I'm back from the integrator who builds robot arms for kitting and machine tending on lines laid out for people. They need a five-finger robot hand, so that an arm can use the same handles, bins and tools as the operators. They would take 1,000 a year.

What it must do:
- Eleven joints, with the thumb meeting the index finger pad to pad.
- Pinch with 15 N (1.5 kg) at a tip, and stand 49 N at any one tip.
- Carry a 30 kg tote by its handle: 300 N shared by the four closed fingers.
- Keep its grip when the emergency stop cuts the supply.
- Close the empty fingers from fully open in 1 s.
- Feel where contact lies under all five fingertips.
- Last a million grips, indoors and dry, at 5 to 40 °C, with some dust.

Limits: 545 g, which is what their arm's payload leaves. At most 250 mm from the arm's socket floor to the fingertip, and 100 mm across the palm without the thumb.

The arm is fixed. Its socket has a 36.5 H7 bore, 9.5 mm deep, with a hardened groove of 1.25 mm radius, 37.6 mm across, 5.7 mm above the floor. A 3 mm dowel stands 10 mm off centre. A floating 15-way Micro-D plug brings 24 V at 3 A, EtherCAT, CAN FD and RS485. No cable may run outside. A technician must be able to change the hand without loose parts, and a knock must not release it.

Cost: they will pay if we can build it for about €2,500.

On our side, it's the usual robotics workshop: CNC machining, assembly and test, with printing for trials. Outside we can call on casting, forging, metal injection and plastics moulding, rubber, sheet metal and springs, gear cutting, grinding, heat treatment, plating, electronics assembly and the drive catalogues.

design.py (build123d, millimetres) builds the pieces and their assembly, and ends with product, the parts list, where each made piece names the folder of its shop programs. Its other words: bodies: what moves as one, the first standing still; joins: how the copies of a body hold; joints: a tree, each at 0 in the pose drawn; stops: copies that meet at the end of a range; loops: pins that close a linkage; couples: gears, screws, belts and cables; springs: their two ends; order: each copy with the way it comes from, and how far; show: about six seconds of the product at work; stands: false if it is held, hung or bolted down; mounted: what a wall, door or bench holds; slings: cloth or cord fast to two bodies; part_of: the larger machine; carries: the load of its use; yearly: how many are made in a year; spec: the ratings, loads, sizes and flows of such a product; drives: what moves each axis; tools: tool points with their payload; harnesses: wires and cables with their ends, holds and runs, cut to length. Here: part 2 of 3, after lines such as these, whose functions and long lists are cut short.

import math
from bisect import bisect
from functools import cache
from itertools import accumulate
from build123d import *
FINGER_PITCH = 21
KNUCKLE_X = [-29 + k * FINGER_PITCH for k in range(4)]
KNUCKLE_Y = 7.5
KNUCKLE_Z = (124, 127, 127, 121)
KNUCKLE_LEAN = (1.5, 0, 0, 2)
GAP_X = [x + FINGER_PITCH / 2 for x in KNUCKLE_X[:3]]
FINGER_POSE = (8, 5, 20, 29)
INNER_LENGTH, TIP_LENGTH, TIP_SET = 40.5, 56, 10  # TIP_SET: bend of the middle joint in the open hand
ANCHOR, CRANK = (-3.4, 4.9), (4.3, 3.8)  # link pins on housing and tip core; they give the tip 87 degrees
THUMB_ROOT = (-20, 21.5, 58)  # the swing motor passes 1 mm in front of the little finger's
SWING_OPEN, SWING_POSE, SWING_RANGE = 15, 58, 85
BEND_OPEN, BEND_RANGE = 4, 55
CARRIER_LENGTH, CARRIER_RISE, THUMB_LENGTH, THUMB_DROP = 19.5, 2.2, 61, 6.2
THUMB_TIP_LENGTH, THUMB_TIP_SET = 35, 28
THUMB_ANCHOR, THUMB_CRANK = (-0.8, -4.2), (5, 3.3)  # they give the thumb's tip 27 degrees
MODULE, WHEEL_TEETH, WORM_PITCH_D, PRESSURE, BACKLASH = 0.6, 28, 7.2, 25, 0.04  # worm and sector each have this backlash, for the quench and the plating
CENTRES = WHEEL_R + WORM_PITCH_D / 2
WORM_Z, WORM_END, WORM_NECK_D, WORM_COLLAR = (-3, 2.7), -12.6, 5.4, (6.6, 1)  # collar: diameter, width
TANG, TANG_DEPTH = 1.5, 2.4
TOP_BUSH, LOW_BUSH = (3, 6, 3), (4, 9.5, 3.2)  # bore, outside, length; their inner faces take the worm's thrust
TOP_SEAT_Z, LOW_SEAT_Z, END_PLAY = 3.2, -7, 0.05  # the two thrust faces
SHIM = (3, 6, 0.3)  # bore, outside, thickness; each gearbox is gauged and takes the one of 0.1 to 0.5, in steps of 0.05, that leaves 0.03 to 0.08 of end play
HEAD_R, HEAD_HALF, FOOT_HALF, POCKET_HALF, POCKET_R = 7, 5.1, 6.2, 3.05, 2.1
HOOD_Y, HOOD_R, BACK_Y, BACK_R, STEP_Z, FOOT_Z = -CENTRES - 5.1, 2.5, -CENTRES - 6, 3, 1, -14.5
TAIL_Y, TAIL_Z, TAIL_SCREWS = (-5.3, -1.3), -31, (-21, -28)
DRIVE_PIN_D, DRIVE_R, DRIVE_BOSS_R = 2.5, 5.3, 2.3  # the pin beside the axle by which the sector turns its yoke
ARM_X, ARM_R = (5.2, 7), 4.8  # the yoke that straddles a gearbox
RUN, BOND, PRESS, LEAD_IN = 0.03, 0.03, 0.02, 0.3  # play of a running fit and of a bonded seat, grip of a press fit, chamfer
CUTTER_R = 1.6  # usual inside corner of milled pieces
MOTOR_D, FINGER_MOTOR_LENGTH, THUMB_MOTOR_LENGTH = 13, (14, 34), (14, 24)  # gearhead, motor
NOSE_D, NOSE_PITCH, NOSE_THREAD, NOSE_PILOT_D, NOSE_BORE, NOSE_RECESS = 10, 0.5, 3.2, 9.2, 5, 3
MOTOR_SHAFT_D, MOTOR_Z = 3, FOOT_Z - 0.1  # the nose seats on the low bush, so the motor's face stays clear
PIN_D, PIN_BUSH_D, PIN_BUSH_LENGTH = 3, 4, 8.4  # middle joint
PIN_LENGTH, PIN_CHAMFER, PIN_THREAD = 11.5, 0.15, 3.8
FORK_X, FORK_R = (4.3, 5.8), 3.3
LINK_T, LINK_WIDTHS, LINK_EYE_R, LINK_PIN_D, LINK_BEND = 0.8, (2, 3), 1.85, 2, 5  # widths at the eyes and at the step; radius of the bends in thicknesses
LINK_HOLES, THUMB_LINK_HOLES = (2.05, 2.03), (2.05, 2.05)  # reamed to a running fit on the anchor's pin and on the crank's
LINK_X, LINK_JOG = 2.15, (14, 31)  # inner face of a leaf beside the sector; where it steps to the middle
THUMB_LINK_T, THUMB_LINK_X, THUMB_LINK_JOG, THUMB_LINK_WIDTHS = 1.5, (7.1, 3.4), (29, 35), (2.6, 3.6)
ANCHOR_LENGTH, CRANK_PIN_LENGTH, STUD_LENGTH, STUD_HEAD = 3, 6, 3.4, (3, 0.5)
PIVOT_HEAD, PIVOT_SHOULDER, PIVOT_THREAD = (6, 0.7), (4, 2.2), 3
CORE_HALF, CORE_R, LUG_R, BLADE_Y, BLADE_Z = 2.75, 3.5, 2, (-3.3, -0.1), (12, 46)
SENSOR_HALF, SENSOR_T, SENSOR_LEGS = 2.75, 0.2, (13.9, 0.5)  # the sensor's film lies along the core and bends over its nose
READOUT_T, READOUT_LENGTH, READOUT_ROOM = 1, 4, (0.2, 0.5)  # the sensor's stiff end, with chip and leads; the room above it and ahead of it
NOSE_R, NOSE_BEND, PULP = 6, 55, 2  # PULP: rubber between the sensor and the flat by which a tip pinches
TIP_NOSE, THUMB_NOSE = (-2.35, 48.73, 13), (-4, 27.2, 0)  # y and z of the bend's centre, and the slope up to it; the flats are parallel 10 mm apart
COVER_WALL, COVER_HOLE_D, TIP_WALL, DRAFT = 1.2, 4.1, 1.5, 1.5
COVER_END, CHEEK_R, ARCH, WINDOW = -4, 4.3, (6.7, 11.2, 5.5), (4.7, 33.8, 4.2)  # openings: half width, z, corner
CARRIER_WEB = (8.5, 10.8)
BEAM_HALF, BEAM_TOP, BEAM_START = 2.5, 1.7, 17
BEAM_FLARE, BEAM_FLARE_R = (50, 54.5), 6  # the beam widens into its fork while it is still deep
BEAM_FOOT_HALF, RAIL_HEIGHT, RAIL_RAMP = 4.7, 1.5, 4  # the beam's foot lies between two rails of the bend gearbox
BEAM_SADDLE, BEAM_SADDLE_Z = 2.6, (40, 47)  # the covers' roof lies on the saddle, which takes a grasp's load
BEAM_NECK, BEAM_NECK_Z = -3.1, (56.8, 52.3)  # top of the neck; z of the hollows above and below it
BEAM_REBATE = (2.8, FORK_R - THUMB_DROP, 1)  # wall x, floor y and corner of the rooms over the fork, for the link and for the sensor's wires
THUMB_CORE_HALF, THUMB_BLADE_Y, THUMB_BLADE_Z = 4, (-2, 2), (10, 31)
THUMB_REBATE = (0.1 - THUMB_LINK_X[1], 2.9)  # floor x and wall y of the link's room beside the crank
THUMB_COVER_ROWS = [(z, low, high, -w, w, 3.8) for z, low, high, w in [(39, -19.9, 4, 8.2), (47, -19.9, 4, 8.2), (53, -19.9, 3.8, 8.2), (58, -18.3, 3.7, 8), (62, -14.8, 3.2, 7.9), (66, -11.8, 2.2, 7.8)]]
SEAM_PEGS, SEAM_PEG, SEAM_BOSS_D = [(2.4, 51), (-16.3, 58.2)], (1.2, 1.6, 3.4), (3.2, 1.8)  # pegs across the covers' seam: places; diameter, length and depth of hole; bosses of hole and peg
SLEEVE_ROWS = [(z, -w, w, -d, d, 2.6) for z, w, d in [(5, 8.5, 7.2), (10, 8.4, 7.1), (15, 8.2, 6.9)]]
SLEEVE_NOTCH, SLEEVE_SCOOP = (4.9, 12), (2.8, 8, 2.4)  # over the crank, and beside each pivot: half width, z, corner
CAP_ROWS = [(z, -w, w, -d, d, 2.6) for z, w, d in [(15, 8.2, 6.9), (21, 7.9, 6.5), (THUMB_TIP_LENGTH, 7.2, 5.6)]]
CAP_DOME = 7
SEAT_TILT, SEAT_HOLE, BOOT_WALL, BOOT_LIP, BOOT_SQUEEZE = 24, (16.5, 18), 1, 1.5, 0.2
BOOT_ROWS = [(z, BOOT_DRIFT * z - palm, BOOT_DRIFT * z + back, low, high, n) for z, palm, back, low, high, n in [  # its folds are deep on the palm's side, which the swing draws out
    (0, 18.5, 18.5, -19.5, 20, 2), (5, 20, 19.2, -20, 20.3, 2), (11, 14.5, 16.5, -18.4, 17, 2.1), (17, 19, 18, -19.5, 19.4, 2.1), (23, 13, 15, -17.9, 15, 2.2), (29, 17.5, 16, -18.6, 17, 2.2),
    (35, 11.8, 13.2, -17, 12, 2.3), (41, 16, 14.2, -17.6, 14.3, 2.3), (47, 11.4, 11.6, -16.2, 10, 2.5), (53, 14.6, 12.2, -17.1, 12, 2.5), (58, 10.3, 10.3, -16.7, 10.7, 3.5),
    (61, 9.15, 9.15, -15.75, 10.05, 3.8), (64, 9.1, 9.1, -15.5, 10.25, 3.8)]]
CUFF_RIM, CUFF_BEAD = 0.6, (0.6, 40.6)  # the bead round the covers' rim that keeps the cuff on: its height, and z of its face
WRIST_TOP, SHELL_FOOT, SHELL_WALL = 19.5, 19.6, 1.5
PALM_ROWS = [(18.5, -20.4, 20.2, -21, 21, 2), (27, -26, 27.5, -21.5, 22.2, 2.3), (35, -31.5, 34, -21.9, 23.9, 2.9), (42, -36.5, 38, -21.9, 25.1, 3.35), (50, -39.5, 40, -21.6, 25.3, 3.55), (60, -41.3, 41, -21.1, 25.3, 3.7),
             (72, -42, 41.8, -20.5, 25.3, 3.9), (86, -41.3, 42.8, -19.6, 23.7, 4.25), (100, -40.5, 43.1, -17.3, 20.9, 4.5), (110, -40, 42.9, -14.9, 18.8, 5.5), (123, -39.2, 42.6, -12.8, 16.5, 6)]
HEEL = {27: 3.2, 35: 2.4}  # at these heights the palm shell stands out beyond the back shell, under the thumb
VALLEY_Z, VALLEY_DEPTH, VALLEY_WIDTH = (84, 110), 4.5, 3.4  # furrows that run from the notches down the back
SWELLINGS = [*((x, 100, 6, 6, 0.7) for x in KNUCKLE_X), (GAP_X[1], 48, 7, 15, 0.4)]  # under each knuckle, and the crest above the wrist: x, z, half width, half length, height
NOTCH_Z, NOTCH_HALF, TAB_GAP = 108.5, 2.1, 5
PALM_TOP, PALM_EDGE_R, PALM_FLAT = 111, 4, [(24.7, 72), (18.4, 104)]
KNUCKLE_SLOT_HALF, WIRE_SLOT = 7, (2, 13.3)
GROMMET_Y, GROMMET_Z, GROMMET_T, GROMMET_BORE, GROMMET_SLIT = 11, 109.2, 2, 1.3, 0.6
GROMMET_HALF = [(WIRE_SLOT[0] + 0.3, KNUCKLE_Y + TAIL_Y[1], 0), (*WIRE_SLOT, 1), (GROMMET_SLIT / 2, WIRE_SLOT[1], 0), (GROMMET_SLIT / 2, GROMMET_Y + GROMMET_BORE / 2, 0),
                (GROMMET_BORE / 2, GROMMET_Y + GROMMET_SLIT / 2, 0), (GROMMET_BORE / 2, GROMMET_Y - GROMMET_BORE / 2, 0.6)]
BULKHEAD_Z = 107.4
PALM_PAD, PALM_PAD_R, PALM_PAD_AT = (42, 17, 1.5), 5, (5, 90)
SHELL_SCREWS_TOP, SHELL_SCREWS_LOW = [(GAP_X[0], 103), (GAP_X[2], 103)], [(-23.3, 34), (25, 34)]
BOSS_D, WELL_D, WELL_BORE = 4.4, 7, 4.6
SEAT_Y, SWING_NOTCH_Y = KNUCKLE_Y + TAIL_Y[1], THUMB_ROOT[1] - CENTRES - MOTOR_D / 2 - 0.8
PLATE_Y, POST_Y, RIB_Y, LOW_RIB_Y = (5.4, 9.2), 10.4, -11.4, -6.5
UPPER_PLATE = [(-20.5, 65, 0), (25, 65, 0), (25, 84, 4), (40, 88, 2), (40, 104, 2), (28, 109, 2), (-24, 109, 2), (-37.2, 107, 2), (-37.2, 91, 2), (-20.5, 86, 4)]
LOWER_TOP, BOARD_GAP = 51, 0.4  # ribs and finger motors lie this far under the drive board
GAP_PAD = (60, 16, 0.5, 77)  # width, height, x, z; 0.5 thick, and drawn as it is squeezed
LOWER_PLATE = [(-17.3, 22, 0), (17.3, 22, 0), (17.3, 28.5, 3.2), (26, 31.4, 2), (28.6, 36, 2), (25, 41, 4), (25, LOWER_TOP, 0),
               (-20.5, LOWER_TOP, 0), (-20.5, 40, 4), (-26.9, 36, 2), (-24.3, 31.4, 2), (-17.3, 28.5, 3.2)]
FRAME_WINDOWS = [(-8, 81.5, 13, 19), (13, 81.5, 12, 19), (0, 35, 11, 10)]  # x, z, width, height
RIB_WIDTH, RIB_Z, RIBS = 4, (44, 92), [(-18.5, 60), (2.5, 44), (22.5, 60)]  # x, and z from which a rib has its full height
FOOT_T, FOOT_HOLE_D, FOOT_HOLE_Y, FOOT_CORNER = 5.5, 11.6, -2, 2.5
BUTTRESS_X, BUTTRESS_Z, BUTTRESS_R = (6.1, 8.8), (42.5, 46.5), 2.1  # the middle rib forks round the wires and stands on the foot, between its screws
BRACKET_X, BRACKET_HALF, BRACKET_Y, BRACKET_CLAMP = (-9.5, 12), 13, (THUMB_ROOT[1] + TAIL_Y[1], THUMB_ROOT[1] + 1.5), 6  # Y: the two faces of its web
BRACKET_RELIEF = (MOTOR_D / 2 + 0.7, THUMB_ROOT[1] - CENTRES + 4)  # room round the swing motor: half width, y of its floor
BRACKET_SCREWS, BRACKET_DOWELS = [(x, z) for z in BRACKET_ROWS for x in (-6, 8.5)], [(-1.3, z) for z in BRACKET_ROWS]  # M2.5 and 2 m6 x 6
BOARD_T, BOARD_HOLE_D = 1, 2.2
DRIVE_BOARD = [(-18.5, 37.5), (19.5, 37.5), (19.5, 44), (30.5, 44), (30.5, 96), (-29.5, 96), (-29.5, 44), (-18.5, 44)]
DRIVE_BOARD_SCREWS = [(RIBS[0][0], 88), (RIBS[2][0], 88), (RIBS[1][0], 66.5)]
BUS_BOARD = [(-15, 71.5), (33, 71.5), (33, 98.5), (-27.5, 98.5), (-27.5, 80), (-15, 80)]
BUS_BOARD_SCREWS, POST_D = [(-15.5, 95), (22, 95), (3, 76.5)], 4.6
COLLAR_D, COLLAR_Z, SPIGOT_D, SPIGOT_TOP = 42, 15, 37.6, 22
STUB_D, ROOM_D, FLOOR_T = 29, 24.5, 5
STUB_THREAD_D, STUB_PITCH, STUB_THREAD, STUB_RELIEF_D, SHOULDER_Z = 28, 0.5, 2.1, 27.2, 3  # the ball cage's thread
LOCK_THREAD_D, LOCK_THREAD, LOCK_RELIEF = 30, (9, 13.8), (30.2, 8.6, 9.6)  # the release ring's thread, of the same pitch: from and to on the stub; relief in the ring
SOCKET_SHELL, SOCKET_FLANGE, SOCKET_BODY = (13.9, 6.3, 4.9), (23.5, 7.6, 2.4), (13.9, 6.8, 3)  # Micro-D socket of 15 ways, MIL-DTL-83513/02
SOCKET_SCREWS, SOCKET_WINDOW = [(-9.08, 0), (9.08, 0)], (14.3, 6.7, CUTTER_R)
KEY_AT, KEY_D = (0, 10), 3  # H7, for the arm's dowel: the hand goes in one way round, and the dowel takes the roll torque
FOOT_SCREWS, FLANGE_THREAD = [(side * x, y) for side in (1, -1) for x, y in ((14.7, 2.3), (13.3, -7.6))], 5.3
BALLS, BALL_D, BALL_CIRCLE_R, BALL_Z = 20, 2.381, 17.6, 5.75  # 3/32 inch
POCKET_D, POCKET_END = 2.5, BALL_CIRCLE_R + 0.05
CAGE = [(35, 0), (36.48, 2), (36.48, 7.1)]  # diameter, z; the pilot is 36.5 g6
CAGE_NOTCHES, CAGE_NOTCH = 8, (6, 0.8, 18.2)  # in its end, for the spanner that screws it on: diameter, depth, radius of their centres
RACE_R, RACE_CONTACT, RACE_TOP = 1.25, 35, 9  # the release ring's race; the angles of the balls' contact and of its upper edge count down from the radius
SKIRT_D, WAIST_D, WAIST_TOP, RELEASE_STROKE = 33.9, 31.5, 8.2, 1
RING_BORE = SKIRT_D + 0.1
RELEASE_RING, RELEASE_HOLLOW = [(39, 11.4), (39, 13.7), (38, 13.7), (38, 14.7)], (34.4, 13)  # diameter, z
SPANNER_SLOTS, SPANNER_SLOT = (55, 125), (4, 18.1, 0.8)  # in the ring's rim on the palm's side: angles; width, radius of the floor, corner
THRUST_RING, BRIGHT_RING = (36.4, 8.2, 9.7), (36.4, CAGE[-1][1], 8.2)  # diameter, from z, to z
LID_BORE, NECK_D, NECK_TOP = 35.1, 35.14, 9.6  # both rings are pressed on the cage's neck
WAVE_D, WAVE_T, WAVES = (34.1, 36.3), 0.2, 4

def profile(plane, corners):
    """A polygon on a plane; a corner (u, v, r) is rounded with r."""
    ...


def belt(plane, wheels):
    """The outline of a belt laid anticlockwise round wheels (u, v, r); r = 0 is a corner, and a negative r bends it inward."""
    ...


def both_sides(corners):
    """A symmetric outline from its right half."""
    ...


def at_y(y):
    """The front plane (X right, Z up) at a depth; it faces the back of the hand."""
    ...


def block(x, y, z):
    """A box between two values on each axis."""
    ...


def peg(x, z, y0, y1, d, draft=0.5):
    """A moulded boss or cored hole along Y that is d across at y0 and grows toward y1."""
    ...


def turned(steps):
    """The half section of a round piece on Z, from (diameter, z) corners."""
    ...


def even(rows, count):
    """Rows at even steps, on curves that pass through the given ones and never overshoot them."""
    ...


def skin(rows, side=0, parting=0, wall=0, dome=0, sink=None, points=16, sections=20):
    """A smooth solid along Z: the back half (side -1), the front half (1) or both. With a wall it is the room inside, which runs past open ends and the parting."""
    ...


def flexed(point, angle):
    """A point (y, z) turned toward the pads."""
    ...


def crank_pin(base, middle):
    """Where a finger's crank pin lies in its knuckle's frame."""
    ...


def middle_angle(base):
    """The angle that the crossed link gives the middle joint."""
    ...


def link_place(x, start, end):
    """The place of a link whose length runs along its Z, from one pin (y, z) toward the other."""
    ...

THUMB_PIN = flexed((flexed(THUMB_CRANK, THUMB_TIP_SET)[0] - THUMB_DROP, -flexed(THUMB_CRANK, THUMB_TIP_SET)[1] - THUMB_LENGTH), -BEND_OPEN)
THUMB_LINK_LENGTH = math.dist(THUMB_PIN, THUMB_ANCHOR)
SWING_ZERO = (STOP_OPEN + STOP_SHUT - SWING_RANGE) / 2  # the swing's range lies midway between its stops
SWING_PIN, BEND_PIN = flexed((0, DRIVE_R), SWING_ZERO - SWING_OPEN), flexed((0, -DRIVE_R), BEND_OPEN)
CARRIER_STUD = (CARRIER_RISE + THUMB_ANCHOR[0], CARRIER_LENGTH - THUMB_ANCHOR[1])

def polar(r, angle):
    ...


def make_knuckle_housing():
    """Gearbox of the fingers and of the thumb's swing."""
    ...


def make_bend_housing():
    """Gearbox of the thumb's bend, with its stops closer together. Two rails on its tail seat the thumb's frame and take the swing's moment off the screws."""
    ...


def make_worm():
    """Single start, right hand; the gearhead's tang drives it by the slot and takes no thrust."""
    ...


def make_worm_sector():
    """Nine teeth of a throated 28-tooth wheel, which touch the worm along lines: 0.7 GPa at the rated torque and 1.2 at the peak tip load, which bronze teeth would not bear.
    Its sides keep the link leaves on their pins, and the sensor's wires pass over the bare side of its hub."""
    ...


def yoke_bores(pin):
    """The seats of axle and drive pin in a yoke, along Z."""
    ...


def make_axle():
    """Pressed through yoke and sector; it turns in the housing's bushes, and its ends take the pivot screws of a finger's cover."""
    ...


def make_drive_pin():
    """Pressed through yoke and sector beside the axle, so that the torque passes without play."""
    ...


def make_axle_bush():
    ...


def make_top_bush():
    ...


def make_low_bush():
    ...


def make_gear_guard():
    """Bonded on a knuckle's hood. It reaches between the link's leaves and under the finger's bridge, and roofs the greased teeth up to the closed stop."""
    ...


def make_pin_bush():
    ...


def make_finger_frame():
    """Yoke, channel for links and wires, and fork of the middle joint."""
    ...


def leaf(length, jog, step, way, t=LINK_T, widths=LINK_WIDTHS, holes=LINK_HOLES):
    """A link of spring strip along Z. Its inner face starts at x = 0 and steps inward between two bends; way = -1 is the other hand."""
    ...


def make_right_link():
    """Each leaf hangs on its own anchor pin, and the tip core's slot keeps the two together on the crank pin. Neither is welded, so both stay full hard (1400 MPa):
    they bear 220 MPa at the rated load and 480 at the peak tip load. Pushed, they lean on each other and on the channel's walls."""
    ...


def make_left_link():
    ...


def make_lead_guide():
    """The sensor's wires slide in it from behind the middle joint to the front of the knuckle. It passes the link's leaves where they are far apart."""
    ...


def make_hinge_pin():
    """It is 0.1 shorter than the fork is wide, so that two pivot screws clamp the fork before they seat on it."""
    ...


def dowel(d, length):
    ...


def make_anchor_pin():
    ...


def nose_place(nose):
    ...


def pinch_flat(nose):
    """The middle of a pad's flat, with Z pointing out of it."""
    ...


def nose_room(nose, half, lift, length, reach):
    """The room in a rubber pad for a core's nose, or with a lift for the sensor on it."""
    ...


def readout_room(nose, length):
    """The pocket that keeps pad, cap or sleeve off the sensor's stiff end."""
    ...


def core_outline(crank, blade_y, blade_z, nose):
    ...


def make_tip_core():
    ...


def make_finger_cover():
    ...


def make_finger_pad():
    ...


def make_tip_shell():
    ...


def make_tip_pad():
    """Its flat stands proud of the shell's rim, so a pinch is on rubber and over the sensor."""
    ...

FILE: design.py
# ================================================================ thumb
def make_thumb_bracket():
    """A saddle that bridges the palm frame's two plates, on two dowels and four screws. The swing gearbox lies in its channel."""
    middle, seat = THUMB_ROOT[2], FOOT_HALF + RUN / 2
    with BuildPart() as bracket:
        add(block(BRACKET_X, (POST_Y, BRACKET_Y[1]), (middle - BRACKET_HALF, middle + BRACKET_HALF)))
        fillet(bracket.edges().filter_by(Axis.Y), 3)
        for half, floor in ((seat, BRACKET_Y[0]), BRACKET_RELIEF):
            add(block(BRACKET_X, (POST_Y, floor), (middle - half, middle + half)), mode=Mode.SUBTRACT)
        with Locations(*SWING_SCREWS):
            CounterSinkHole(1.1, 2.25, 4, 90)
        with Locations(*[Pos(x, BRACKET_Y[1], z) * TO_FRONT for x, z in BRACKET_SCREWS]):
            CounterBoreHole(1.35, 2.4, BRACKET_Y[1] - POST_Y - BRACKET_CLAMP)
        with Locations(*[at_y(POST_Y).location * Pos(at) for at in BRACKET_DOWELS]):
            Hole((LINK_PIN_D + PRESS / 2) / 2)
    return bracket.part


def make_thumb_carrier():
    """Two yokes at right angles: one on the swing gearbox, one on the bend gearbox."""
    outer, bend = ARM_X[1], (CARRIER_RISE, CARRIER_LENGTH, ARM_R - 0.1)
    with BuildPart() as carrier:
        extrude(belt(Plane.YZ, [(0, 0, ARM_R), (outer, CARRIER_WEB[0], 0), (outer, 30, 0), (-outer, 30, 0), (-outer, CARRIER_WEB[0], 0)]), outer, both=True)
        front = [(-outer, -6, 0), (outer, -6, 0), (outer, CARRIER_WEB[1], 0), bend, (*CARRIER_STUD, LUG_R), bend, (-outer, CARRIER_WEB[1], 0)]
        extrude(belt(Plane.XZ, front), outer, both=True, mode=Mode.INTERSECT)
        extrude(profile(Plane.XZ, both_sides([(ARM_X[0], -6), (ARM_X[0], CARRIER_WEB[0], CUTTER_R)])), outer, both=True, mode=Mode.SUBTRACT)
        extrude(profile(Plane.YZ, both_sides([(ARM_X[0], CARRIER_WEB[1], CUTTER_R), (ARM_X[0], 30)])), outer, both=True, mode=Mode.SUBTRACT)
        add([Plane.YZ * bore for bore in yoke_bores(SWING_PIN)], mode=Mode.SUBTRACT)
        add([Pos(CARRIER_RISE, 0, CARRIER_LENGTH) * TO_FRONT * bore for bore in yoke_bores((BEND_PIN[0], -BEND_PIN[1]))], mode=Mode.SUBTRACT)
        with BuildSketch(at_y(outer)):
            with Locations(CARRIER_STUD):
                Circle(LINK_PIN_D / 2)
        extrude(amount=outer, mode=Mode.SUBTRACT)
    return carrier.part


def make_thumb_frame():
    """A beam from the bend gearbox's tail, over the motor, to the fork of the tip. Z runs outward from the bend axis."""
    tail_end = 0.5 - TAIL_Z
    side = [(TAIL_Y[1], BEAM_START, 0), (BEAM_TOP, BEAM_START, 0), (BEAM_TOP, tail_end + 2, 0), *[(BEAM_SADDLE, z, 0) for z in BEAM_SADDLE_Z], (BEAM_NECK + 2.2, BEAM_NECK_Z[0], -2.2),
            (-THUMB_DROP, THUMB_LENGTH, FORK_R), (TAIL_Y[0] - 2.2, BEAM_NECK_Z[1], -2.2), (TAIL_Y[0], tail_end + 2, 0), (TAIL_Y[1] - 2.2, tail_end - 0.2, -2.2)]
    front = [(BEAM_FOOT_HALF, BEAM_START - 1), (BEAM_FOOT_HALF, tail_end - 1), (BEAM_HALF, tail_end + 3, 3), (BEAM_HALF, BEAM_FLARE[0], BEAM_FLARE_R), (FORK_X[1], BEAM_FLARE[1]), (FORK_X[1], THUMB_LENGTH + 5)]
    rebate = [BEAM_REBATE, (BEAM_REBATE[0], 10), (10, 10), (10, BEAM_REBATE[1])]
    with BuildPart() as frame:
        extrude(belt(Plane.YZ, side), FORK_X[1], both=True)
        extrude(profile(Plane.XZ, both_sides(front)), 10, both=True, mode=Mode.INTERSECT)
        extrude(profile(Plane.XZ, both_sides([(FORK_X[0], THUMB_LENGTH - CORE_R - 1.3, CUTTER_R), (FORK_X[0], THUMB_LENGTH + 5)])), 10, both=True, mode=Mode.SUBTRACT)
        for way in (1, -1):
            section = profile(Plane.XY.offset(BEAM_SADDLE_Z[1]), [(way * c[0], *c[1:]) for c in rebate])
            extrude(section, BEAM_NECK_Z[0] - BEAM_SADDLE_Z[1], dir=(0, 0, 1), mode=Mode.SUBTRACT)
        with BuildSketch(Plane.YZ):
            with Locations((-THUMB_DROP, THUMB_LENGTH)):
                Circle(PIN_D / 2)
        extrude(amount=FORK_X[1], both=True, mode=Mode.SUBTRACT)
        with Locations(*[Pos(0, BEAM_TOP, -z) * TO_FRONT for z in TAIL_SCREWS]):
            CounterSinkHole(1.1, 2.25, counter_sink_angle=90)
    return frame.part


def make_thumb_link():
    """A strut as well as a tie: it buckles at 545 N. The peak tip load on the back of the tip gives it 250 N and 460 MPa, and bows it by 0.45."""
    return leaf(THUMB_LINK_LENGTH, THUMB_LINK_JOG, THUMB_LINK_X[0] - THUMB_LINK_X[1], 1, THUMB_LINK_T, THUMB_LINK_WIDTHS, THUMB_LINK_HOLES)


def stud_steps():
    d = LINK_PIN_D + PRESS
    return [(d - 0.4, -STUD_LENGTH), (d, LEAD_IN - STUD_LENGTH), (d, 0), (STUD_HEAD[0], 0), STUD_HEAD]


def make_link_stud():
    with BuildPart() as stud:
        revolve(turned([(0, -STUD_LENGTH), *stud_steps(), (0, STUD_HEAD[1])]), Axis.Z)
    return stud.part


def make_thumb_core():
    with BuildPart() as core:
        extrude(core_outline(THUMB_CRANK, THUMB_BLADE_Y, THUMB_BLADE_Z, THUMB_NOSE), THUMB_CORE_HALF, both=True)
        add(block((-THUMB_CORE_HALF, THUMB_REBATE[0]), (THUMB_REBATE[1], 10), (-CORE_R, THUMB_BLADE_Z[0])), mode=Mode.SUBTRACT)
        with BuildSketch(Plane.YZ):
            Circle(PIN_BUSH_D / 2)
            with Locations(THUMB_CRANK):
                Circle(LINK_PIN_D / 2)
        extrude(amount=THUMB_CORE_HALF, both=True, mode=Mode.SUBTRACT)
    return core.part


@cache
def thumb_cover_skin(side, wall=0):
    """X points to the thumb's pad side, Y along its hinges. The boot's cuff is stretched on beyond the bead."""
    start, *sides, n = THUMB_COVER_ROWS[0]
    with BuildPart() as form:
        add(skin(THUMB_COVER_ROWS, side, 0, wall))
        if not wall:
            add(skin([(z, *(v + math.copysign(CUFF_BEAD[0], v) for v in sides), n) for z in (start - 1, CUFF_BEAD[1])], side, sections=2))
    return form.part


def thumb_cover_trim(side):
    start = THUMB_COVER_ROWS[0][0] + 0.5
    outline = [(-21, start, 0), (5.5, start, 0), (5.5, THUMB_LENGTH - 10, 0), (-THUMB_DROP, THUMB_LENGTH, CHEEK_R), (-21, THUMB_LENGTH + 1.8, 0)]
    with BuildPart() as trim:
        extrude(belt(at_y(-side), outline), 11, dir=(0, side, 0), taper=1)
        add(peg(-THUMB_DROP, THUMB_LENGTH, -2 * side, 11 * side, PIVOT_SHOULDER[0] - 0.05), mode=Mode.SUBTRACT)
    return trim.part


def thumb_cover_room(side):
    """The hollow of a cover, less its two bosses at the seam."""
    with BuildPart() as room:
        add(thumb_cover_skin(side, COVER_WALL))
        add([peg(*at, -side, 9 * side, SEAM_BOSS_D[side > 0]) for at in SEAM_PEGS], mode=Mode.SUBTRACT)
    return room.part


def seam_pegs(play=0):
    return [peg(*at, -SEAM_PEG[2 if play else 1], 0, SEAM_PEG[0] + play) for at in SEAM_PEGS]


def thumb_cover(side):
    """Two pegs of the inner cover enter the outer one, so that neither can turn on its pivot screw alone."""
    with BuildPart() as cover:
        add(thumb_cover_skin(side))
        add(thumb_cover_room(side), mode=Mode.SUBTRACT)
        add(thumb_cover_trim(side), mode=Mode.INTERSECT)
        if side > 0:
            add(seam_pegs())
        else:
            add(seam_pegs(2 * RUN), mode=Mode.SUBTRACT)
    return cover.part


def make_inner_thumb_cover():
    return thumb_cover(1)


def make_outer_thumb_cover():
    return thumb_cover(-1)


def blade_room():
    """The room of the thumb's core with its sensor."""
    length, reach = SENSOR_LEGS[0] + 1, SENSOR_LEGS[1] + 1.36
    return [*(nose_room(THUMB_NOSE, half, lift, length, reach) for half, lift in ((THUMB_CORE_HALF, 0.05), (SENSOR_HALF, SENSOR_T))), readout_room(THUMB_NOSE, length)]


def sleeve_room():
    """The sleeve's hollow, the notch over the core's crank, the scoops at its sides and the slot in its end wall."""
    low, top = SLEEVE_ROWS[0][0], SLEEVE_ROWS[-1][0]
    with BuildPart() as room:
        add(skin(SLEEVE_ROWS, wall=TIP_WALL, sections=5))
        split(bisect_by=Plane.XY.offset(top - 2), keep=Keep.BOTTOM)
        extrude(profile(at_y(2), both_sides([(SLEEVE_NOTCH[0] + 0.3, low - 0.5), (*SLEEVE_NOTCH, 1)])), 7, dir=(0, 1, 0))
        extrude(profile(Plane.YZ, both_sides([(SLEEVE_SCOOP[0] + 0.6, low - 0.5), SLEEVE_SCOOP])), 10, both=True)
        add(blade_room())
        split(bisect_by=Plane.XY.offset(top), keep=Keep.BOTTOM)
    return room.part


def make_thumb_sleeve():
    with BuildPart() as sleeve:
        add(skin(SLEEVE_ROWS, sections=5))
        add(sleeve_room(), mode=Mode.SUBTRACT)
    return sleeve.part


def cap_form():
    with BuildPart() as form:
        add(skin(CAP_ROWS, dome=CAP_DOME))
        split(bisect_by=Plane(pinch_flat(THUMB_NOSE)), keep=Keep.BOTTOM)
    return form.part


def make_thumb_cap():
    with BuildPart() as cap:
        add(cap_form())
        add(blade_room(), mode=Mode.SUBTRACT)
    return cap.part


@cache
def boot_form(wall=0):
    """The bellows on its seat. Its neck and lip button into the palm shell like a grommet, and its thick cuff grips the covers."""
    with BuildPart() as form:
        add(skin(even(BOOT_ROWS, 103), wall=wall, sections=52))
        if wall:
            split(bisect_by=Plane.XY.offset(wall), keep=Keep.TOP)
        with BuildSketch(Plane.XY.offset(2)):
            Ellipse(SEAT_HOLE[0] + BOOT_SQUEEZE - wall, SEAT_HOLE[1] + BOOT_SQUEEZE - wall)
        extrude(amount=-2 - SHELL_WALL - BOOT_WALL - wall)
        if not wall:
            add(skin([(z, x0 - CUFF_RIM, x1 + CUFF_RIM, y0 - CUFF_RIM, y1 + CUFF_RIM, n) for z, x0, x1, y0, y1, n in BOOT_ROWS[-2:]], sections=2))
            with BuildSketch(Plane.XY.offset(-SHELL_WALL)):
                Ellipse(SEAT_HOLE[0] + BOOT_LIP, SEAT_HOLE[1] + BOOT_LIP)
            extrude(amount=-BOOT_WALL)
    return form.part


def make_thumb_boot():
    with BuildPart() as boot:
        add(boot_form())
        add(boot_form(BOOT_WALL), mode=Mode.SUBTRACT)
    return boot.part


# ================================================================ palm
TO_FRONT, TO_BACK, TO_RIGHT, TO_LEFT, DOWN = Rot(-90, 0, 0), Rot(90, 0, 0), Rot(0, 90, 0), Rot(0, -90, 0), Rot(180, 0, 0)  # where a piece's Z points
KNUCKLES = [Pos(x, KNUCKLE_Y, z) * Rot(0, lean, 0) for x, z, lean in zip(KNUCKLE_X, KNUCKLE_Z, KNUCKLE_LEAN)]
KNUCKLE_SCREWS = [knuckle * Pos(0, PLATE_Y[1] - KNUCKLE_Y, z) * TO_FRONT for knuckle in KNUCKLES for z in TAIL_SCREWS]
SLOT_X = [(knuckle * Pos(0, 0, FOOT_Z)).position.X for knuckle in KNUCKLES]
BOOT_SEAT = Plane(Pos(THUMB_ROOT) * Rot(0, 0, 180 + SEAT_TILT) * TO_BACK)


def palm_flat_y(z):
    (y0, z0), (y1, z1) = PALM_FLAT
    return y0 + (y1 - y0) * (z - z0) / (z1 - z0)


def make_palm_frame():
    """Two plates on three ribs that pass behind the thumb's swing motor, and a buttressed foot on the wrist. Posts on the ribs keep the drive board's tracks off the metal."""
    with BuildPart() as frame:
        extrude(profile(at_y(PLATE_Y[0]), UPPER_PLATE), PLATE_Y[1] - PLATE_Y[0], dir=(0, 1, 0))
        extrude(profile(at_y(PLATE_Y[0]), LOWER_PLATE), POST_Y - PLATE_Y[0], dir=(0, 1, 0))
        with BuildSketch(at_y(POST_Y)):
            for x, z, width, height in FRAME_WINDOWS:
                with Locations((x, z)):
                    RectangleRounded(width, height, 3.5)
        extrude(amount=POST_Y, mode=Mode.SUBTRACT)
        for knuckle in KNUCKLES:  # a seat locates each gearbox's tail
            seat = both_sides([(FOOT_HALF + 0.05, TAIL_Z - 2.2, 2.2), (FOOT_HALF + 0.05, 0)])
            extrude(knuckle * profile(at_y(TAIL_Y[1]), seat), 2, dir=(0, -1, 0), mode=Mode.SUBTRACT)
        for x, z in RIBS:
            add(block((x - RIB_WIDTH / 2, x + RIB_WIDTH / 2), (LOW_RIB_Y, PLATE_Y[0]), RIB_Z))
            add(block((x - RIB_WIDTH / 2, x + RIB_WIDTH / 2), (RIB_Y + BOARD_GAP, LOW_RIB_Y), (z, RIB_Z[1])))
        with BuildSketch(at_y(RIB_Y)):
            with Locations(*DRIVE_BOARD_SCREWS):
                Rectangle(RIB_WIDTH, RIB_WIDTH)
        extrude(amount=-BOARD_GAP)
        add(block((-40, 40), (SWING_NOTCH_Y, POST_Y), (LOWER_TOP, UPPER_PLATE[0][1])), mode=Mode.SUBTRACT)
        add(block((UPPER_PLATE[0][0], UPPER_PLATE[1][0]), (PLATE_Y[1], POST_Y), (UPPER_PLATE[0][1], THUMB_ROOT[2] + BRACKET_HALF)))
        half, top = LOWER_PLATE[1][0], SPIGOT_TOP + FOOT_T
        extrude(profile(Plane.XY.offset(SPIGOT_TOP), both_sides([(half - FOOT_CORNER, RIB_Y), (half, RIB_Y + FOOT_CORNER), (half, PLATE_Y[0])])), FOOT_T, dir=(0, 0, 1))
        (inner, outer), (under, over), r = BUTTRESS_X, BUTTRESS_Z, BUTTRESS_R
        fork = [(inner, under, r), (inner, top, r), (inner - r - 1, top), (inner, top - 1), (outer + r + 1, top), (outer, top, r), (outer, over, 1)]
        stem = [(RIB_WIDTH / 2, over - 1), (RIB_WIDTH / 2 + r + 0.5, over), (RIB_WIDTH / 2, over, r), (RIB_WIDTH / 2, LOWER_TOP)]
        for x, outline in ((0, fork), (RIBS[1][0], stem)):
            extrude(Pos(x, 0, 0) * profile(at_y(PLATE_Y[0]), both_sides(outline)), PLATE_Y[0] - LOW_RIB_Y, dir=(0, -1, 0))
        with BuildSketch(at_y(POST_Y)):
            with Locations(*BUS_BOARD_SCREWS):
                Circle(POST_D / 2)
        extrude(amount=POST_Y - PLATE_Y[1])
        with BuildSketch(Plane.XY.offset(SPIGOT_TOP)):
            with Locations((0, FOOT_HOLE_Y)):
                Circle(FOOT_HOLE_D / 2)
            with Locations(*FOOT_SCREWS):
                Circle(1.6)
        extrude(amount=FOOT_T + BUTTRESS_R, mode=Mode.SUBTRACT)
        with Locations(*KNUCKLE_SCREWS):
            CounterSinkHole(1.1, 2.25, 4, 90)
        with BuildSketch(at_y(POST_Y)):
            with Locations(*BUS_BOARD_SCREWS, *BRACKET_DOWELS):  # M2, and 2 H7
                Circle(1)
            with Locations(*BRACKET_SCREWS):  # M2.5
                Circle(1.25)
            with Locations(*SHELL_SCREWS_TOP, *SHELL_SCREWS_LOW):
                Circle(1.2)
        extrude(amount=POST_Y - PLATE_Y[0], mode=Mode.SUBTRACT)
        with Locations(*[at_y(RIB_Y).location * Pos(at) for at in DRIVE_BOARD_SCREWS]):  # M2
            Hole(1, 5)
    return frame.part


@cache
def back_skin(wall=0):
    def relief(p):
        fade = min(max((p.Z - VALLEY_Z[0]) / (VALLEY_Z[1] - VALLEY_Z[0]), 0), 1) ** 2
        furrows = VALLEY_DEPTH * fade * fade * (3 - 2 * fade) * sum(math.exp(-((p.X - x) / (VALLEY_WIDTH + 0.45 * wall)) ** 2) for x in GAP_X)
        return furrows - sum(height * math.exp(-((p.X - x) / wide) ** 2 - ((p.Z - z) / long) ** 2) for x, z, wide, long, height in SWELLINGS)
    return skin(PALM_ROWS, -1, 0, wall, sink=relief, points=56, sections=32)

def back_trim():
    """What is kept of the back shell: four tabs that end under the knuckles, with round notches between them."""
    tops = [z - TAB_GAP for z in KNUCKLE_Z]
    outline = [(-50, SHELL_FOOT), (50, SHELL_FOOT), (50, tops[3])]
    for k in (2, 1, 0):
        right, left = GAP_X[k] + NOTCH_HALF, GAP_X[k] - NOTCH_HALF
        outline += [(right, tops[k + 1]), (right, NOTCH_Z, NOTCH_HALF - 0.2), (left, NOTCH_Z, NOTCH_HALF - 0.2), (left, tops[k])]
    with BuildPart() as trim:
        extrude(profile(at_y(PLATE_Y[0] + 1), outline + [(-50, tops[0])]), 30, dir=(0, -1, 0), taper=0.6)
    return trim.part


def back_bosses():
    """Screw bosses, and the bulkheads that close the gaps between the gearboxes."""
    with BuildPart() as bosses:
        for at in SHELL_SCREWS_TOP + SHELL_SCREWS_LOW:
            add(peg(*at, PLATE_Y[0], -22, BOSS_D))
        with BuildSketch(at_y(0)):
            with Locations(*[(x, BULKHEAD_Z) for x in GAP_X]):
                Rectangle(FINGER_PITCH - 2 * KNUCKLE_SLOT_HALF - 0.4, 1.2)
        extrude(amount=22, taper=-0.5)
    return bosses.part


def back_pilots():
    return [peg(*at, -10, PLATE_Y[0], 1.55) for at in SHELL_SCREWS_TOP + SHELL_SCREWS_LOW]


def make_back_shell():
    with BuildPart() as inside:
        add(back_skin(SHELL_WALL / 2))
        add(block((-30, 30), (-1, PLATE_Y[0] + 1), (SPIGOT_TOP, NOTCH_Z)))
        add(back_bosses(), mode=Mode.INTERSECT)
    with BuildPart() as shell:
        add(back_skin())
        add(back_skin(SHELL_WALL), mode=Mode.SUBTRACT)
        add(back_trim(), mode=Mode.INTERSECT)
        add(inside.part)
        add(back_pilots(), mode=Mode.SUBTRACT)
    return shell.part


@cache
def palm_skin(wall=0):
    """The palm with its flat for the pad, its closed top, and the mound with the boot's seat."""
    top = PALM_TOP - wall
    side = [(-2, 0), (palm_flat_y(0) - wall, 0), (palm_flat_y(top) - wall, top - 0.6, PALM_EDGE_R - wall), (-2, top)]
    with BuildPart() as palm:
        add(skin([(z, x0 - HEEL.get(z, 0) * (0.45 if wall else 1), *rest) for z, x0, *rest in PALM_ROWS], 1, 0, wall, points=32, sections=32))
        extrude(profile(Plane.YZ, side), 50, both=True, mode=Mode.INTERSECT)
        with BuildSketch(BOOT_SEAT.offset(1)):
            Ellipse(SEAT_HOLE[0] + 2.5 - 1.3 * wall, SEAT_HOLE[1] + 3.3 - 1.1 * wall)
        with BuildSketch(BOOT_SEAT.offset(-11)):
            with Locations((-7, 0)):
                Ellipse(SEAT_HOLE[0] + 7.8 - 1.3 * wall, SEAT_HOLE[1] + 6.5 - 1.1 * wall)
        loft(ruled=True)
        for lift, grow in ((0, 5), (12, 27)):
            with BuildSketch(BOOT_SEAT.offset(lift - wall)):
                Ellipse(SEAT_HOLE[0] + grow + 0.3 * wall, SEAT_HOLE[1] + grow + 0.3 * wall)
        loft(ruled=True, mode=Mode.SUBTRACT)
    return palm.part


def palm_trim():
    """What is kept of the palm shell: it ends on the collar."""
    with BuildPart() as trim:
        extrude(profile(Plane.YZ, [(-1, SHELL_FOOT), (30, SHELL_FOOT + 0.3), (30, 120), (-1, 120)]), 50, both=True)
    return trim.part


def palm_slots():
    """Slots in the top for gearboxes and sensor wires."""
    slot = [(KNUCKLE_SLOT_HALF + 0.2, -1), (KNUCKLE_SLOT_HALF - 0.2, SEAT_Y + 0.3), (WIRE_SLOT[0] + 0.3, SEAT_Y + 0.3), (*WIRE_SLOT, 1)]
    with BuildPart() as openings:
        for x in SLOT_X:
            extrude(profile(Plane((x, 0, PALM_TOP - 3.5)), both_sides(slot)), 5, dir=(0, 0, 1))
    return openings.part


def boot_hole():
    with BuildPart() as hole:
        with BuildSketch(BOOT_SEAT.offset(0.5)):
            Ellipse(*SEAT_HOLE)
        extrude(amount=-SHELL_WALL - 1)
    return hole.part


PALM_WELLS = [(*at, PLATE_Y[1], PLATE_Y[1] + SHELL_WALL) for at in SHELL_SCREWS_TOP] + [(*at, POST_Y, POST_Y + SHELL_WALL) for at in SHELL_SCREWS_LOW]  # x, z, foot, floor


def palm_bosses():
    return [peg(x, z, foot, 25, WELL_D) for x, z, foot, _ in PALM_WELLS]


def palm_wells():
    return [peg(x, z, floor, 25, WELL_BORE) + peg(x, z, foot, floor + 1, 2.4) for x, z, foot, floor in PALM_WELLS]


def make_palm_shell():
    with BuildPart() as room:
        add(palm_skin(SHELL_WALL))
        add(palm_bosses(), mode=Mode.SUBTRACT)
    with BuildPart() as shell:
        add(palm_skin())
        add(room.part, mode=Mode.SUBTRACT)
        add(palm_trim(), mode=Mode.INTERSECT)
        add([palm_slots(), boot_hole(), *palm_wells()], mode=Mode.SUBTRACT)
    return shell.part


def make_wire_grommet():
    """Grips a finger's sensor lead, which is laid in through the slit, and fills the lead's slot in the palm shell."""
    with BuildPart() as grommet:
        extrude(profile(Plane.XY, both_sides(GROMMET_HALF)), GROMMET_T, dir=(0, 0, 1))
    return grommet.part


def make_palm_pad():
    with BuildPart() as pad:
        with BuildSketch():
            RectangleRounded(*PALM_PAD[:2], PALM_PAD_R)
        extrude(amount=PALM_PAD[2])
    return pad.part


def board(outline, screws, way):
    """A bare board; its Y is the hand's Z, and its X the hand's X times way."""
    with BuildPart() as part:
        extrude(profile(Plane.XY, [(way * x, z, 1) for x, z in outline]), BOARD_T, dir=(0, 0, 1))
        with Locations(*[(way * x, z) for x, z in screws]):
            Hole(BOARD_HOLE_D / 2)
    return part.part


def make_drive_board():
    return board(DRIVE_BOARD, DRIVE_BOARD_SCREWS, 1)


def make_bus_board():
    return board(BUS_BOARD, BUS_BOARD_SCREWS, -1)


# ================================================================ wrist
def stub_steps():
    return [(STUB_THREAD_D - 0.8, 0), (STUB_THREAD_D, 0.4), (STUB_THREAD_D, SHOULDER_Z), (STUB_D - 0.2, SHOULDER_Z), (STUB_D, SHOULDER_Z + 0.1),
            (STUB_D, LOCK_THREAD[0]), (LOCK_THREAD_D, LOCK_THREAD[0] + STUB_PITCH), (LOCK_THREAD_D, COLLAR_Z)]


def collar_steps():
    return [(COLLAR_D, COLLAR_Z), (COLLAR_D, WRIST_TOP), (SPIGOT_D, WRIST_TOP), (SPIGOT_D, SPIGOT_TOP - 0.5), (SPIGOT_D - 1, SPIGOT_TOP)]


def make_wrist_flange():
    """Collar and stub in one; the ball cage screws on up to the shoulder and keeps the rings on. The socket in its floor mates with the arm's floating plug as the hand is pushed on."""
    with BuildPart() as flange:
        revolve(turned([(0, 0), *stub_steps(), *collar_steps(), (ROOM_D, SPIGOT_TOP), (ROOM_D, FLOOR_T), (0, FLOOR_T)]), Axis.Z)
        add(ring(STUB_RELIEF_D, [(STUB_D, STUB_THREAD), (STUB_D, SHOULDER_Z)]), mode=Mode.SUBTRACT)
        add(ring(STUB_D, [(SKIRT_D, LOCK_THREAD[1]), (SKIRT_D, COLLAR_Z)]), mode=Mode.SUBTRACT)
        with BuildSketch():
            RectangleRounded(*SOCKET_WINDOW)
            with Locations(*SOCKET_SCREWS):  # M2
                Circle(1)
            with Locations(KEY_AT):
                Circle(KEY_D / 2)
        extrude(amount=FLOOR_T, mode=Mode.SUBTRACT)
        with Locations(*[(*at, SPIGOT_TOP) for at in FOOT_SCREWS]):  # M3
            Hole(1.5, FLANGE_THREAD)
    return flange.part


def ring(bore, outside):
    with BuildPart() as part:
        revolve(turned([(bore, outside[0][1]), *outside, (bore, outside[-1][1])]), Axis.Z)
    return part.part


def on_race(angle, r=RACE_R):
    """A point (diameter, z) of the race, which is a little wider than the balls and touches them at RACE_CONTACT."""
    (out, up), (back, down) = polar(RACE_R - BALL_D / 2, RACE_CONTACT), polar(r, angle)
    return 2 * (BALL_CIRCLE_R + out - back), BALL_Z + up - down


def race_lip():
    """The angle at which the race runs out on the skirt."""
    return math.degrees(math.acos((on_race(0, 0)[0] - SKIRT_D) / 2 / RACE_R))


def release_steps():
    end, crest = SHOULDER_Z + RELEASE_STROKE, on_race(RACE_TOP)
    return [(SKIRT_D - 2 * PIN_CHAMFER, end), (SKIRT_D, end + PIN_CHAMFER), on_race(race_lip()), crest, (WAIST_D, crest[1] + (crest[0] - WAIST_D) / 2), (WAIST_D, WAIST_TOP), (SKIRT_D, WAIST_TOP),
            (SKIRT_D, RELEASE_RING[0][1]), *RELEASE_RING]


def make_release_ring():
    """A nut on the stub. Screwed up with a hook spanner (6 N m), its race wedges the balls into the groove of the arm's socket and draws the cage on to that socket's floor with 1.2 kN.
    The load runs from race to race and spares the cage: 2.5 GPa at the peak tip load, 3.6 at the hook load. No push moves it; two turns back, the balls sink into its waist and the hand comes off."""
    bore, steps, (relief, low, high) = STUB_D + 2 * RUN, release_steps(), LOCK_RELIEF
    inside = [(RELEASE_HOLLOW[0], steps[-1][1]), RELEASE_HOLLOW, (LOCK_THREAD_D, RELEASE_HOLLOW[1]), (LOCK_THREAD_D, high), (relief, high), (relief, low), (bore, low), (bore, steps[0][1])]
    (race_d, race_z), (width, floor, corner) = on_race(0, 0), SPANNER_SLOT
    with BuildPart() as part:
        revolve(turned(steps + inside), Axis.Z)
        with Locations((0, 0, race_z)):
            Torus(race_d / 2, RACE_R, mode=Mode.SUBTRACT)
        with BuildSketch(Plane.XY.offset(RELEASE_RING[0][1])):
            with Locations(*[Rot(0, 0, angle) * Pos(floor + width / 2, 0) for angle in SPANNER_SLOTS]):
                RectangleRounded(width, width, corner)
        extrude(amount=COLLAR_Z, mode=Mode.SUBTRACT)
    return part.part


def make_thrust_ring():
    """The wave spring's seat."""
    return ring(LID_BORE, [(THRUST_RING[0], z) for z in THRUST_RING[1:]])


def make_bright_ring():
    """The lid of the balls' pockets."""
    return ring(LID_BORE, [(BRIGHT_RING[0], z) for z in BRIGHT_RING[1:]])


def neck_steps():
    return [(NECK_D, CAGE[-1][1]), (NECK_D, NECK_TOP - LEAD_IN), (NECK_D - LEAD_IN, NECK_TOP)]


def make_ball_cage():
    """Each ball lies loose in a pocket whose window is narrower than the ball, and stands 0.55 out of it. The pilot takes side loads, and the preloaded end face the moment.
    The arm's socket has a bore of 36.5 H7, 9.5 deep, with a hardened groove of R1.25 and 37.6 across whose middle is 5.7 above its floor"""
    with BuildPart() as pocket:
        with BuildSketch(Plane.XY.offset(BALL_Z - POCKET_D / 2)):
            SlotCenterPoint((POCKET_END - 1, 0), (POCKET_END, 0), POCKET_D)
        extrude(amount=NECK_TOP)
        fillet(pocket.edges().group_by(Axis.Z)[0], POCKET_D / 2 - 0.01)
    with BuildPart() as cage:
        revolve(Rot(0, 0, 180 / BALLS) * turned([(STUB_THREAD_D, 0), *CAGE, *neck_steps(), (RING_BORE, NECK_TOP), (RING_BORE, SHOULDER_Z), (STUB_THREAD_D, SHOULDER_Z)]), Axis.Z)
        with PolarLocations(0, BALLS):
            add(pocket.part, mode=Mode.SUBTRACT)
        with BuildSketch():
            with PolarLocations(CAGE_NOTCH[2], CAGE_NOTCHES, 180 / CAGE_NOTCHES):
                Circle(CAGE_NOTCH[0] / 2)
        extrude(amount=CAGE_NOTCH[1], mode=Mode.SUBTRACT)
    return cage.part


# ================================================================ bought parts
def make_wave_spring():
    """Drawn at its fitted height; it is 2.2 high when free. Its drag keeps the slackened release ring where it is set."""
    swing = (RELEASE_RING[0][1] - THRUST_RING[2] - WAVE_T) / 2
    with BuildPart() as wave:
        for k in range(13):
            low = swing * (1 - math.cos(k * math.pi / 6))
            with BuildSketch(Plane.XZ.rotated((0, 0, k * 30 / WAVES))):
                with Locations((sum(WAVE_D) / 4, low + WAVE_T / 2)):
                    Rectangle((WAVE_D[1] - WAVE_D[0]) / 2, WAVE_T)
        loft()
    with BuildPart() as spring:
        with PolarLocations(0, WAVES):
            add(wave.part)
    return spring.part


def make_gearmotor(gearhead, motor):
    nose, end = LOW_SEAT_Z - LOW_BUSH[2] - MOTOR_Z, -gearhead - motor
    steps = [(0, end), (MOTOR_D - 1, end), (MOTOR_D, end + 0.5), (MOTOR_D, -gearhead - 0.2), (MOTOR_D - 0.4, -gearhead), (MOTOR_D, 0.2 - gearhead), (MOTOR_D, 0), (NOSE_D, 0), (NOSE_D, NOSE_THREAD),
             (NOSE_PILOT_D, NOSE_THREAD), (NOSE_PILOT_D, nose), (NOSE_BORE, nose), (NOSE_BORE, nose - NOSE_RECESS), (MOTOR_SHAFT_D + RUN, nose - NOSE_RECESS), (MOTOR_SHAFT_D + RUN, -4), (0, -4)]
    with BuildPart() as case:
        revolve(turned(steps), Axis.Z)
    return case.part


def make_motor_shaft():
    shoulder = WORM_END - MOTOR_Z - 0.2
    with BuildPart() as shaft:
        revolve(turned([(0, -3.95), (MOTOR_SHAFT_D, -3.95), (MOTOR_SHAFT_D, shoulder + TANG_DEPTH), (0, shoulder + TANG_DEPTH)]), Axis.Z)
        for y in ((-3, -(TANG - RUN) / 2), ((TANG - RUN) / 2, 3)):
            add(block((-3, 3), y, (shoulder, 10)), mode=Mode.SUBTRACT)
    return shaft.part


def make_pivot_screw(length):
    (head_d, head), (shoulder_d, shoulder) = PIVOT_HEAD, PIVOT_SHOULDER
    with BuildPart() as screw:
        revolve(turned([(0, -length), (2, -length), (2, 0), (shoulder_d, 0), (shoulder_d, shoulder), (head_d, shoulder), (head_d, shoulder + head), (0, shoulder + head)]), Axis.Z)
        fillet(screw.edges().sort_by(Axis.Z)[-1], 0.5)
        with BuildSketch(Plane.XY.offset(shoulder + head)):
            RegularPolygon(0.75, 6, major_radius=False)
        extrude(amount=-1.5, mode=Mode.SUBTRACT)
    return screw.part


def make_screw(d, length, head, key, point=0.25):
    """head: its (diameter, z) corners from the shank up; key: across the flats of its socket."""
    with BuildPart() as screw:
        revolve(turned([(0, -length), (max(d - 2 * point, 0.4), -length), (d, point - length), *head, (0, head[-1][1])]), Axis.Z)
        with BuildSketch(Plane.XY.offset(head[-1][1])):
            RegularPolygon(key / 2, 6, major_radius=False)
        extrude(amount=-0.45 * d, mode=Mode.SUBTRACT)
    return screw.part


def make_gap_pad():
    """It leads the heat of the bridges, and of the motors under them, into the frame's ribs and on to the wrist."""
    with BuildPart() as pad:
        Box(*GAP_PAD[:2], BOARD_GAP, align=(Align.CENTER, Align.CENTER, Align.MIN))
    return pad.part


def make_ball():
    with BuildPart() as ball:
        Sphere(BALL_D / 2)
    return ball.part


def make_touch_sensor():
    """Drawn as it is bonded, about the centre of its bend. Only the film bends; the stiff end lies on the core's straight face."""
    inner, outer = NOSE_R, NOSE_R + SENSOR_T
    ends = [(*flexed((r, SENSOR_LEGS[1]), -NOSE_BEND), 0) for r in (outer, inner)]
    with BuildPart() as sensor:
        extrude(belt(Plane.YZ, [(outer, -SENSOR_LEGS[0], 0), (0, 0, outer), *ends, (0, 0, -inner), (inner, -SENSOR_LEGS[0], 0)]), SENSOR_HALF, both=True)
        add(block((-SENSOR_HALF, SENSOR_HALF), (inner, inner + READOUT_T), (-SENSOR_LEGS[0], READOUT_LENGTH - SENSOR_LEGS[0])))
    return sensor.part


SOCKET_PINS = [(1.27 * (k - (count - 1) / 2), y) for count, y in ((8, 0.55), (7, -0.55)) for k in range(count)]
SOCKET_REAR, SOCKET_CUP, SOCKET_INSERT = -SOCKET_FLANGE[2] - SOCKET_BODY[2], 2.5, (12.3, 4.7, 1.2)


def make_socket_shell():
    with BuildPart() as shell:
        for (width, height, length), start in ((SOCKET_SHELL, 0), (SOCKET_FLANGE, -SOCKET_FLANGE[2]), (SOCKET_BODY, SOCKET_REAR)):
            with BuildSketch(Plane.XY.offset(start)):
                RectangleRounded(width, height, 2)
            extrude(amount=length)
        with BuildSketch():
            RectangleRounded(*SOCKET_INSERT)
            with Locations(*SOCKET_SCREWS):
                Circle(1.15)
        extrude(amount=10, both=True, mode=Mode.SUBTRACT)
    return shell.part


def make_socket_insert():
    with BuildPart() as insert:
        with BuildSketch():
            RectangleRounded(*SOCKET_INSERT)
        extrude(amount=SOCKET_REAR)
        with BuildSketch(Plane.XY.offset(SOCKET_REAR - SOCKET_CUP)):  # contacts, with their solder cups
            with Locations(*SOCKET_PINS):
                Circle(0.42)
        extrude(amount=SOCKET_CUP - SOCKET_REAR + 3.2)
    return insert.part


# ================================================================ places
INNERS = [knuckle * Rot(-pose, 0, 0) for knuckle, pose in zip(KNUCKLES, FINGER_POSE)]
MIDDLES = [inner * Pos(0, 0, INNER_LENGTH) for inner in INNERS]
TIPS = [middle * Rot(-TIP_SET - middle_angle(pose), 0, 0) for middle, pose in zip(MIDDLES, FINGER_POSE)]
LINKS = [knuckle * link_place(0, ANCHOR, crank_pin(pose, middle_angle(pose))) for knuckle, pose in zip(KNUCKLES, FINGER_POSE)]
SWING_BOX = Plane(THUMB_ROOT, x_dir=(0, 0, 1), z_dir=(-1, 0, 0)).location
CARRIER = SWING_BOX * Rot(-SWING_OPEN - SWING_POSE, 0, 0)
SWING_SCREWS = [Pos(THUMB_ROOT[0] - z, BRACKET_Y[1], THUMB_ROOT[2]) * TO_FRONT for z in TAIL_SCREWS]
BEND_AXLE = CARRIER * Plane((CARRIER_RISE, 0, CARRIER_LENGTH), x_dir=(0, 1, 0), z_dir=(0, 0, -1)).location
BEND_BOX = BEND_AXLE * Rot(BEND_OPEN, 0, 0)
THUMB = BEND_BOX * Rot(0, 180, 0)
THUMB_JOINT = THUMB * Pos(0, -THUMB_DROP, THUMB_LENGTH)
THUMB_TIP = THUMB_JOINT * Rot(-THUMB_TIP_SET, 0, 0)
THUMB_LINK = BEND_AXLE * link_place(THUMB_LINK_X[0], THUMB_ANCHOR, THUMB_PIN)
BOXES = [*KNUCKLES, SWING_BOX, BEND_BOX]
BOX_ANGLES = [*FINGER_POSE, SWING_ZERO + SWING_POSE, 0]
AXLES = [box * Rot(-angle, 0, 0) for box, angle in zip(BOXES, BOX_ANGLES)]
BORES = [box * Pos(0, -CENTRES, 0) for box in BOXES]
WORMS = [bore * Rot(0, 0, 90 - WHEEL_TEETH * angle) for bore, angle in zip(BORES, BOX_ANGLES)]
HINGES = [*MIDDLES, THUMB_JOINT]
SENSORS = [*(tip * nose_place(TIP_NOSE) for tip in TIPS), THUMB_TIP * nose_place(THUMB_NOSE)]
SOCKET = Pos(0, 0, FLOOR_T) * DOWN
SIDES = (TO_RIGHT, TO_LEFT)
PALM_SLOPE = math.degrees(math.atan(palm_flat_y(0) - palm_flat_y(1)))

if __name__ == "__main__":
    housing, worm, sector, axle, drive_pin = make_knuckle_housing(), make_worm(), make_worm_sector(), make_axle(), make_drive_pin()
    axle_bush, top_bush, low_bush, grommet = make_axle_bush(), make_top_bush(), make_low_bush(), make_wire_grommet()
    finger_frame, right_link, left_link, cover, finger_pad = make_finger_frame(), make_right_link(), make_left_link(), make_finger_cover(), make_finger_pad()
    core, pin, pin_bush, tip_shell, tip_pad, stud = make_tip_core(), make_hinge_pin(), make_pin_bush(), make_tip_shell(), make_tip_pad(), make_link_stud()
    finger_motor, thumb_motor, shaft = make_gearmotor(*FINGER_MOTOR_LENGTH), make_gearmotor(*THUMB_MOTOR_LENGTH), make_motor_shaft()
    sensor, ball, anchor_pin, crank_dowel = make_touch_sensor(), make_ball(), make_anchor_pin(), dowel(LINK_PIN_D, CRANK_PIN_LENGTH)
    guard, guide, shim = make_gear_guard(), make_lead_guide(), ring(SHIM[0], [(SHIM[1], 0), SHIM[1:]])
    pivot_screw = make_pivot_screw(PIVOT_THREAD)
    sunk_screw = make_screw(2, 6, [(2, -1.24), (4.48, 0)], 1.3)
    bracket_screw = make_screw(2.5, 10, [(2.5, 0), (4.5, 0), (4.5, 2.5)], 2)
    socket_screw = make_screw(2, 6, [(2, 0), (3.8, 0), (3.8, 2)], 1.5)
    foot_screw = make_screw(3, 10, [(3, 0), (5.5, 0), (5.5, 3)], 2.5)
    board_screw = make_screw(2, 5, [(2, 0), (4, 0), (4, 0.7), (2.4, 1.6)], 1.3)
    tip_screw = make_screw(1.7, 7, [(1.7, 0), (3.2, 0), (3.2, 0.8), (2.2, 1.4)], 1.1, 1.4)
    shell_screw = make_screw(2.2, 13, [(2.2, 0), (4.2, 0), (4.2, 1.1), (2.8, 1.8)], 1.4, 1.8)
    assembly = Compound(children=[
        Location() * make_wrist_flange(),  # Wrist flange-1
        Location() * make_release_ring(),  # Release ring-1
        Pos(0, 0, THRUST_RING[2]) * make_wave_spring(),  # Wave spring-1
        Location() * make_thrust_ring(),  # Thrust ring-1
        Location() * make_bright_ring(),  # Bright ring-1
        Location() * make_ball_cage(),  # Ball cage-1
        *[Pos(*polar(BALL_CIRCLE_R, 360 * k / BALLS), BALL_Z) * ball for k in range(BALLS)],  # Ball
        SOCKET * make_socket_shell(),  # Socket shell-1
        SOCKET * make_socket_insert(),  # Socket insert-1
        *[Pos(*at, FLOOR_T + SOCKET_FLANGE[2]) * socket_screw for at in SOCKET_SCREWS],  # Socket screw
        Location() * make_palm_frame(),  # Palm frame-1
        *[Pos(*at, SPIGOT_TOP + FOOT_T) * foot_screw for at in FOOT_SCREWS],  # Foot screw
        *[box * housing for box in BOXES[:5]],  # Knuckle housing
        BEND_BOX * make_bend_housing(),  # Bend housing-1
        *[box * side * Pos(0, 0, POCKET_HALF) * axle_bush for box in BOXES for side in SIDES],  # Axle bush
        *[place * worm for place in WORMS],  # Worm
        *[bore * Pos(0, 0, TOP_SEAT_Z) * top_bush for bore in BORES],  # Top bush
        *[bore * Pos(0, 0, TOP_SEAT_Z - SHIM[2]) * shim for bore in BORES],  # Worm shim
        *[bore * Pos(0, 0, LOW_SEAT_Z - LOW_BUSH[2]) * low_bush for bore in BORES],  # Low bush
        *[bore * Pos(0, 0, MOTOR_Z) * finger_motor for bore in BORES[:4]],  # Finger motor
        *[place * Pos(0, 0, MOTOR_Z) * shaft for place in WORMS[:4]],  # Finger motor shaft
        *[bore * Pos(0, 0, MOTOR_Z) * thumb_motor for bore in BORES[4:]],  # Thumb motor
        *[place * Pos(0, 0, MOTOR_Z) * shaft for place in WORMS[4:]],  # Thumb motor shaft
        *[place * Plane.YZ.location * sector for place in AXLES],  # Worm sector
        *[place * TO_RIGHT * axle for place in AXLES],  # Axle
        *[place * Pos(0, 0, DRIVE_R) * TO_RIGHT * drive_pin for place in AXLES],  # Drive pin
        *[place * sunk_screw for place in KNUCKLE_SCREWS + [THUMB * Pos(0, BEAM_TOP, -z) * TO_FRONT for z in TAIL_SCREWS] + SWING_SCREWS],  # Knuckle screw
        *[place * guard for place in KNUCKLES],  # Gear guard
        *[place * finger_frame for place in INNERS],  # Finger frame
        *[place * guide for place in INNERS],  # Lead guide
        *[place * cover for place in INNERS],  # Finger cover
        *[place * finger_pad for place in INNERS],  # Finger pad
        *[place * Pos(LINK_X, 0, 0) * right_link for place in LINKS],  # Right link
        *[place * Pos(-LINK_X, 0, 0) * left_link for place in LINKS],  # Left link
        *[place * side * Pos(0, 0, HEAD_HALF - ANCHOR_LENGTH) * anchor_pin for place in LINKS for side in SIDES],  # Anchor pin
        *[tip * Pos(-CRANK_PIN_LENGTH / 2, *CRANK) * TO_RIGHT * crank_dowel for tip in TIPS],  # Crank pin
        *[tip * core for tip in TIPS],  # Tip core
        *[tip * tip_shell for tip in TIPS],  # Tip shell
        *[tip * tip_pad for tip in TIPS],  # Tip pad
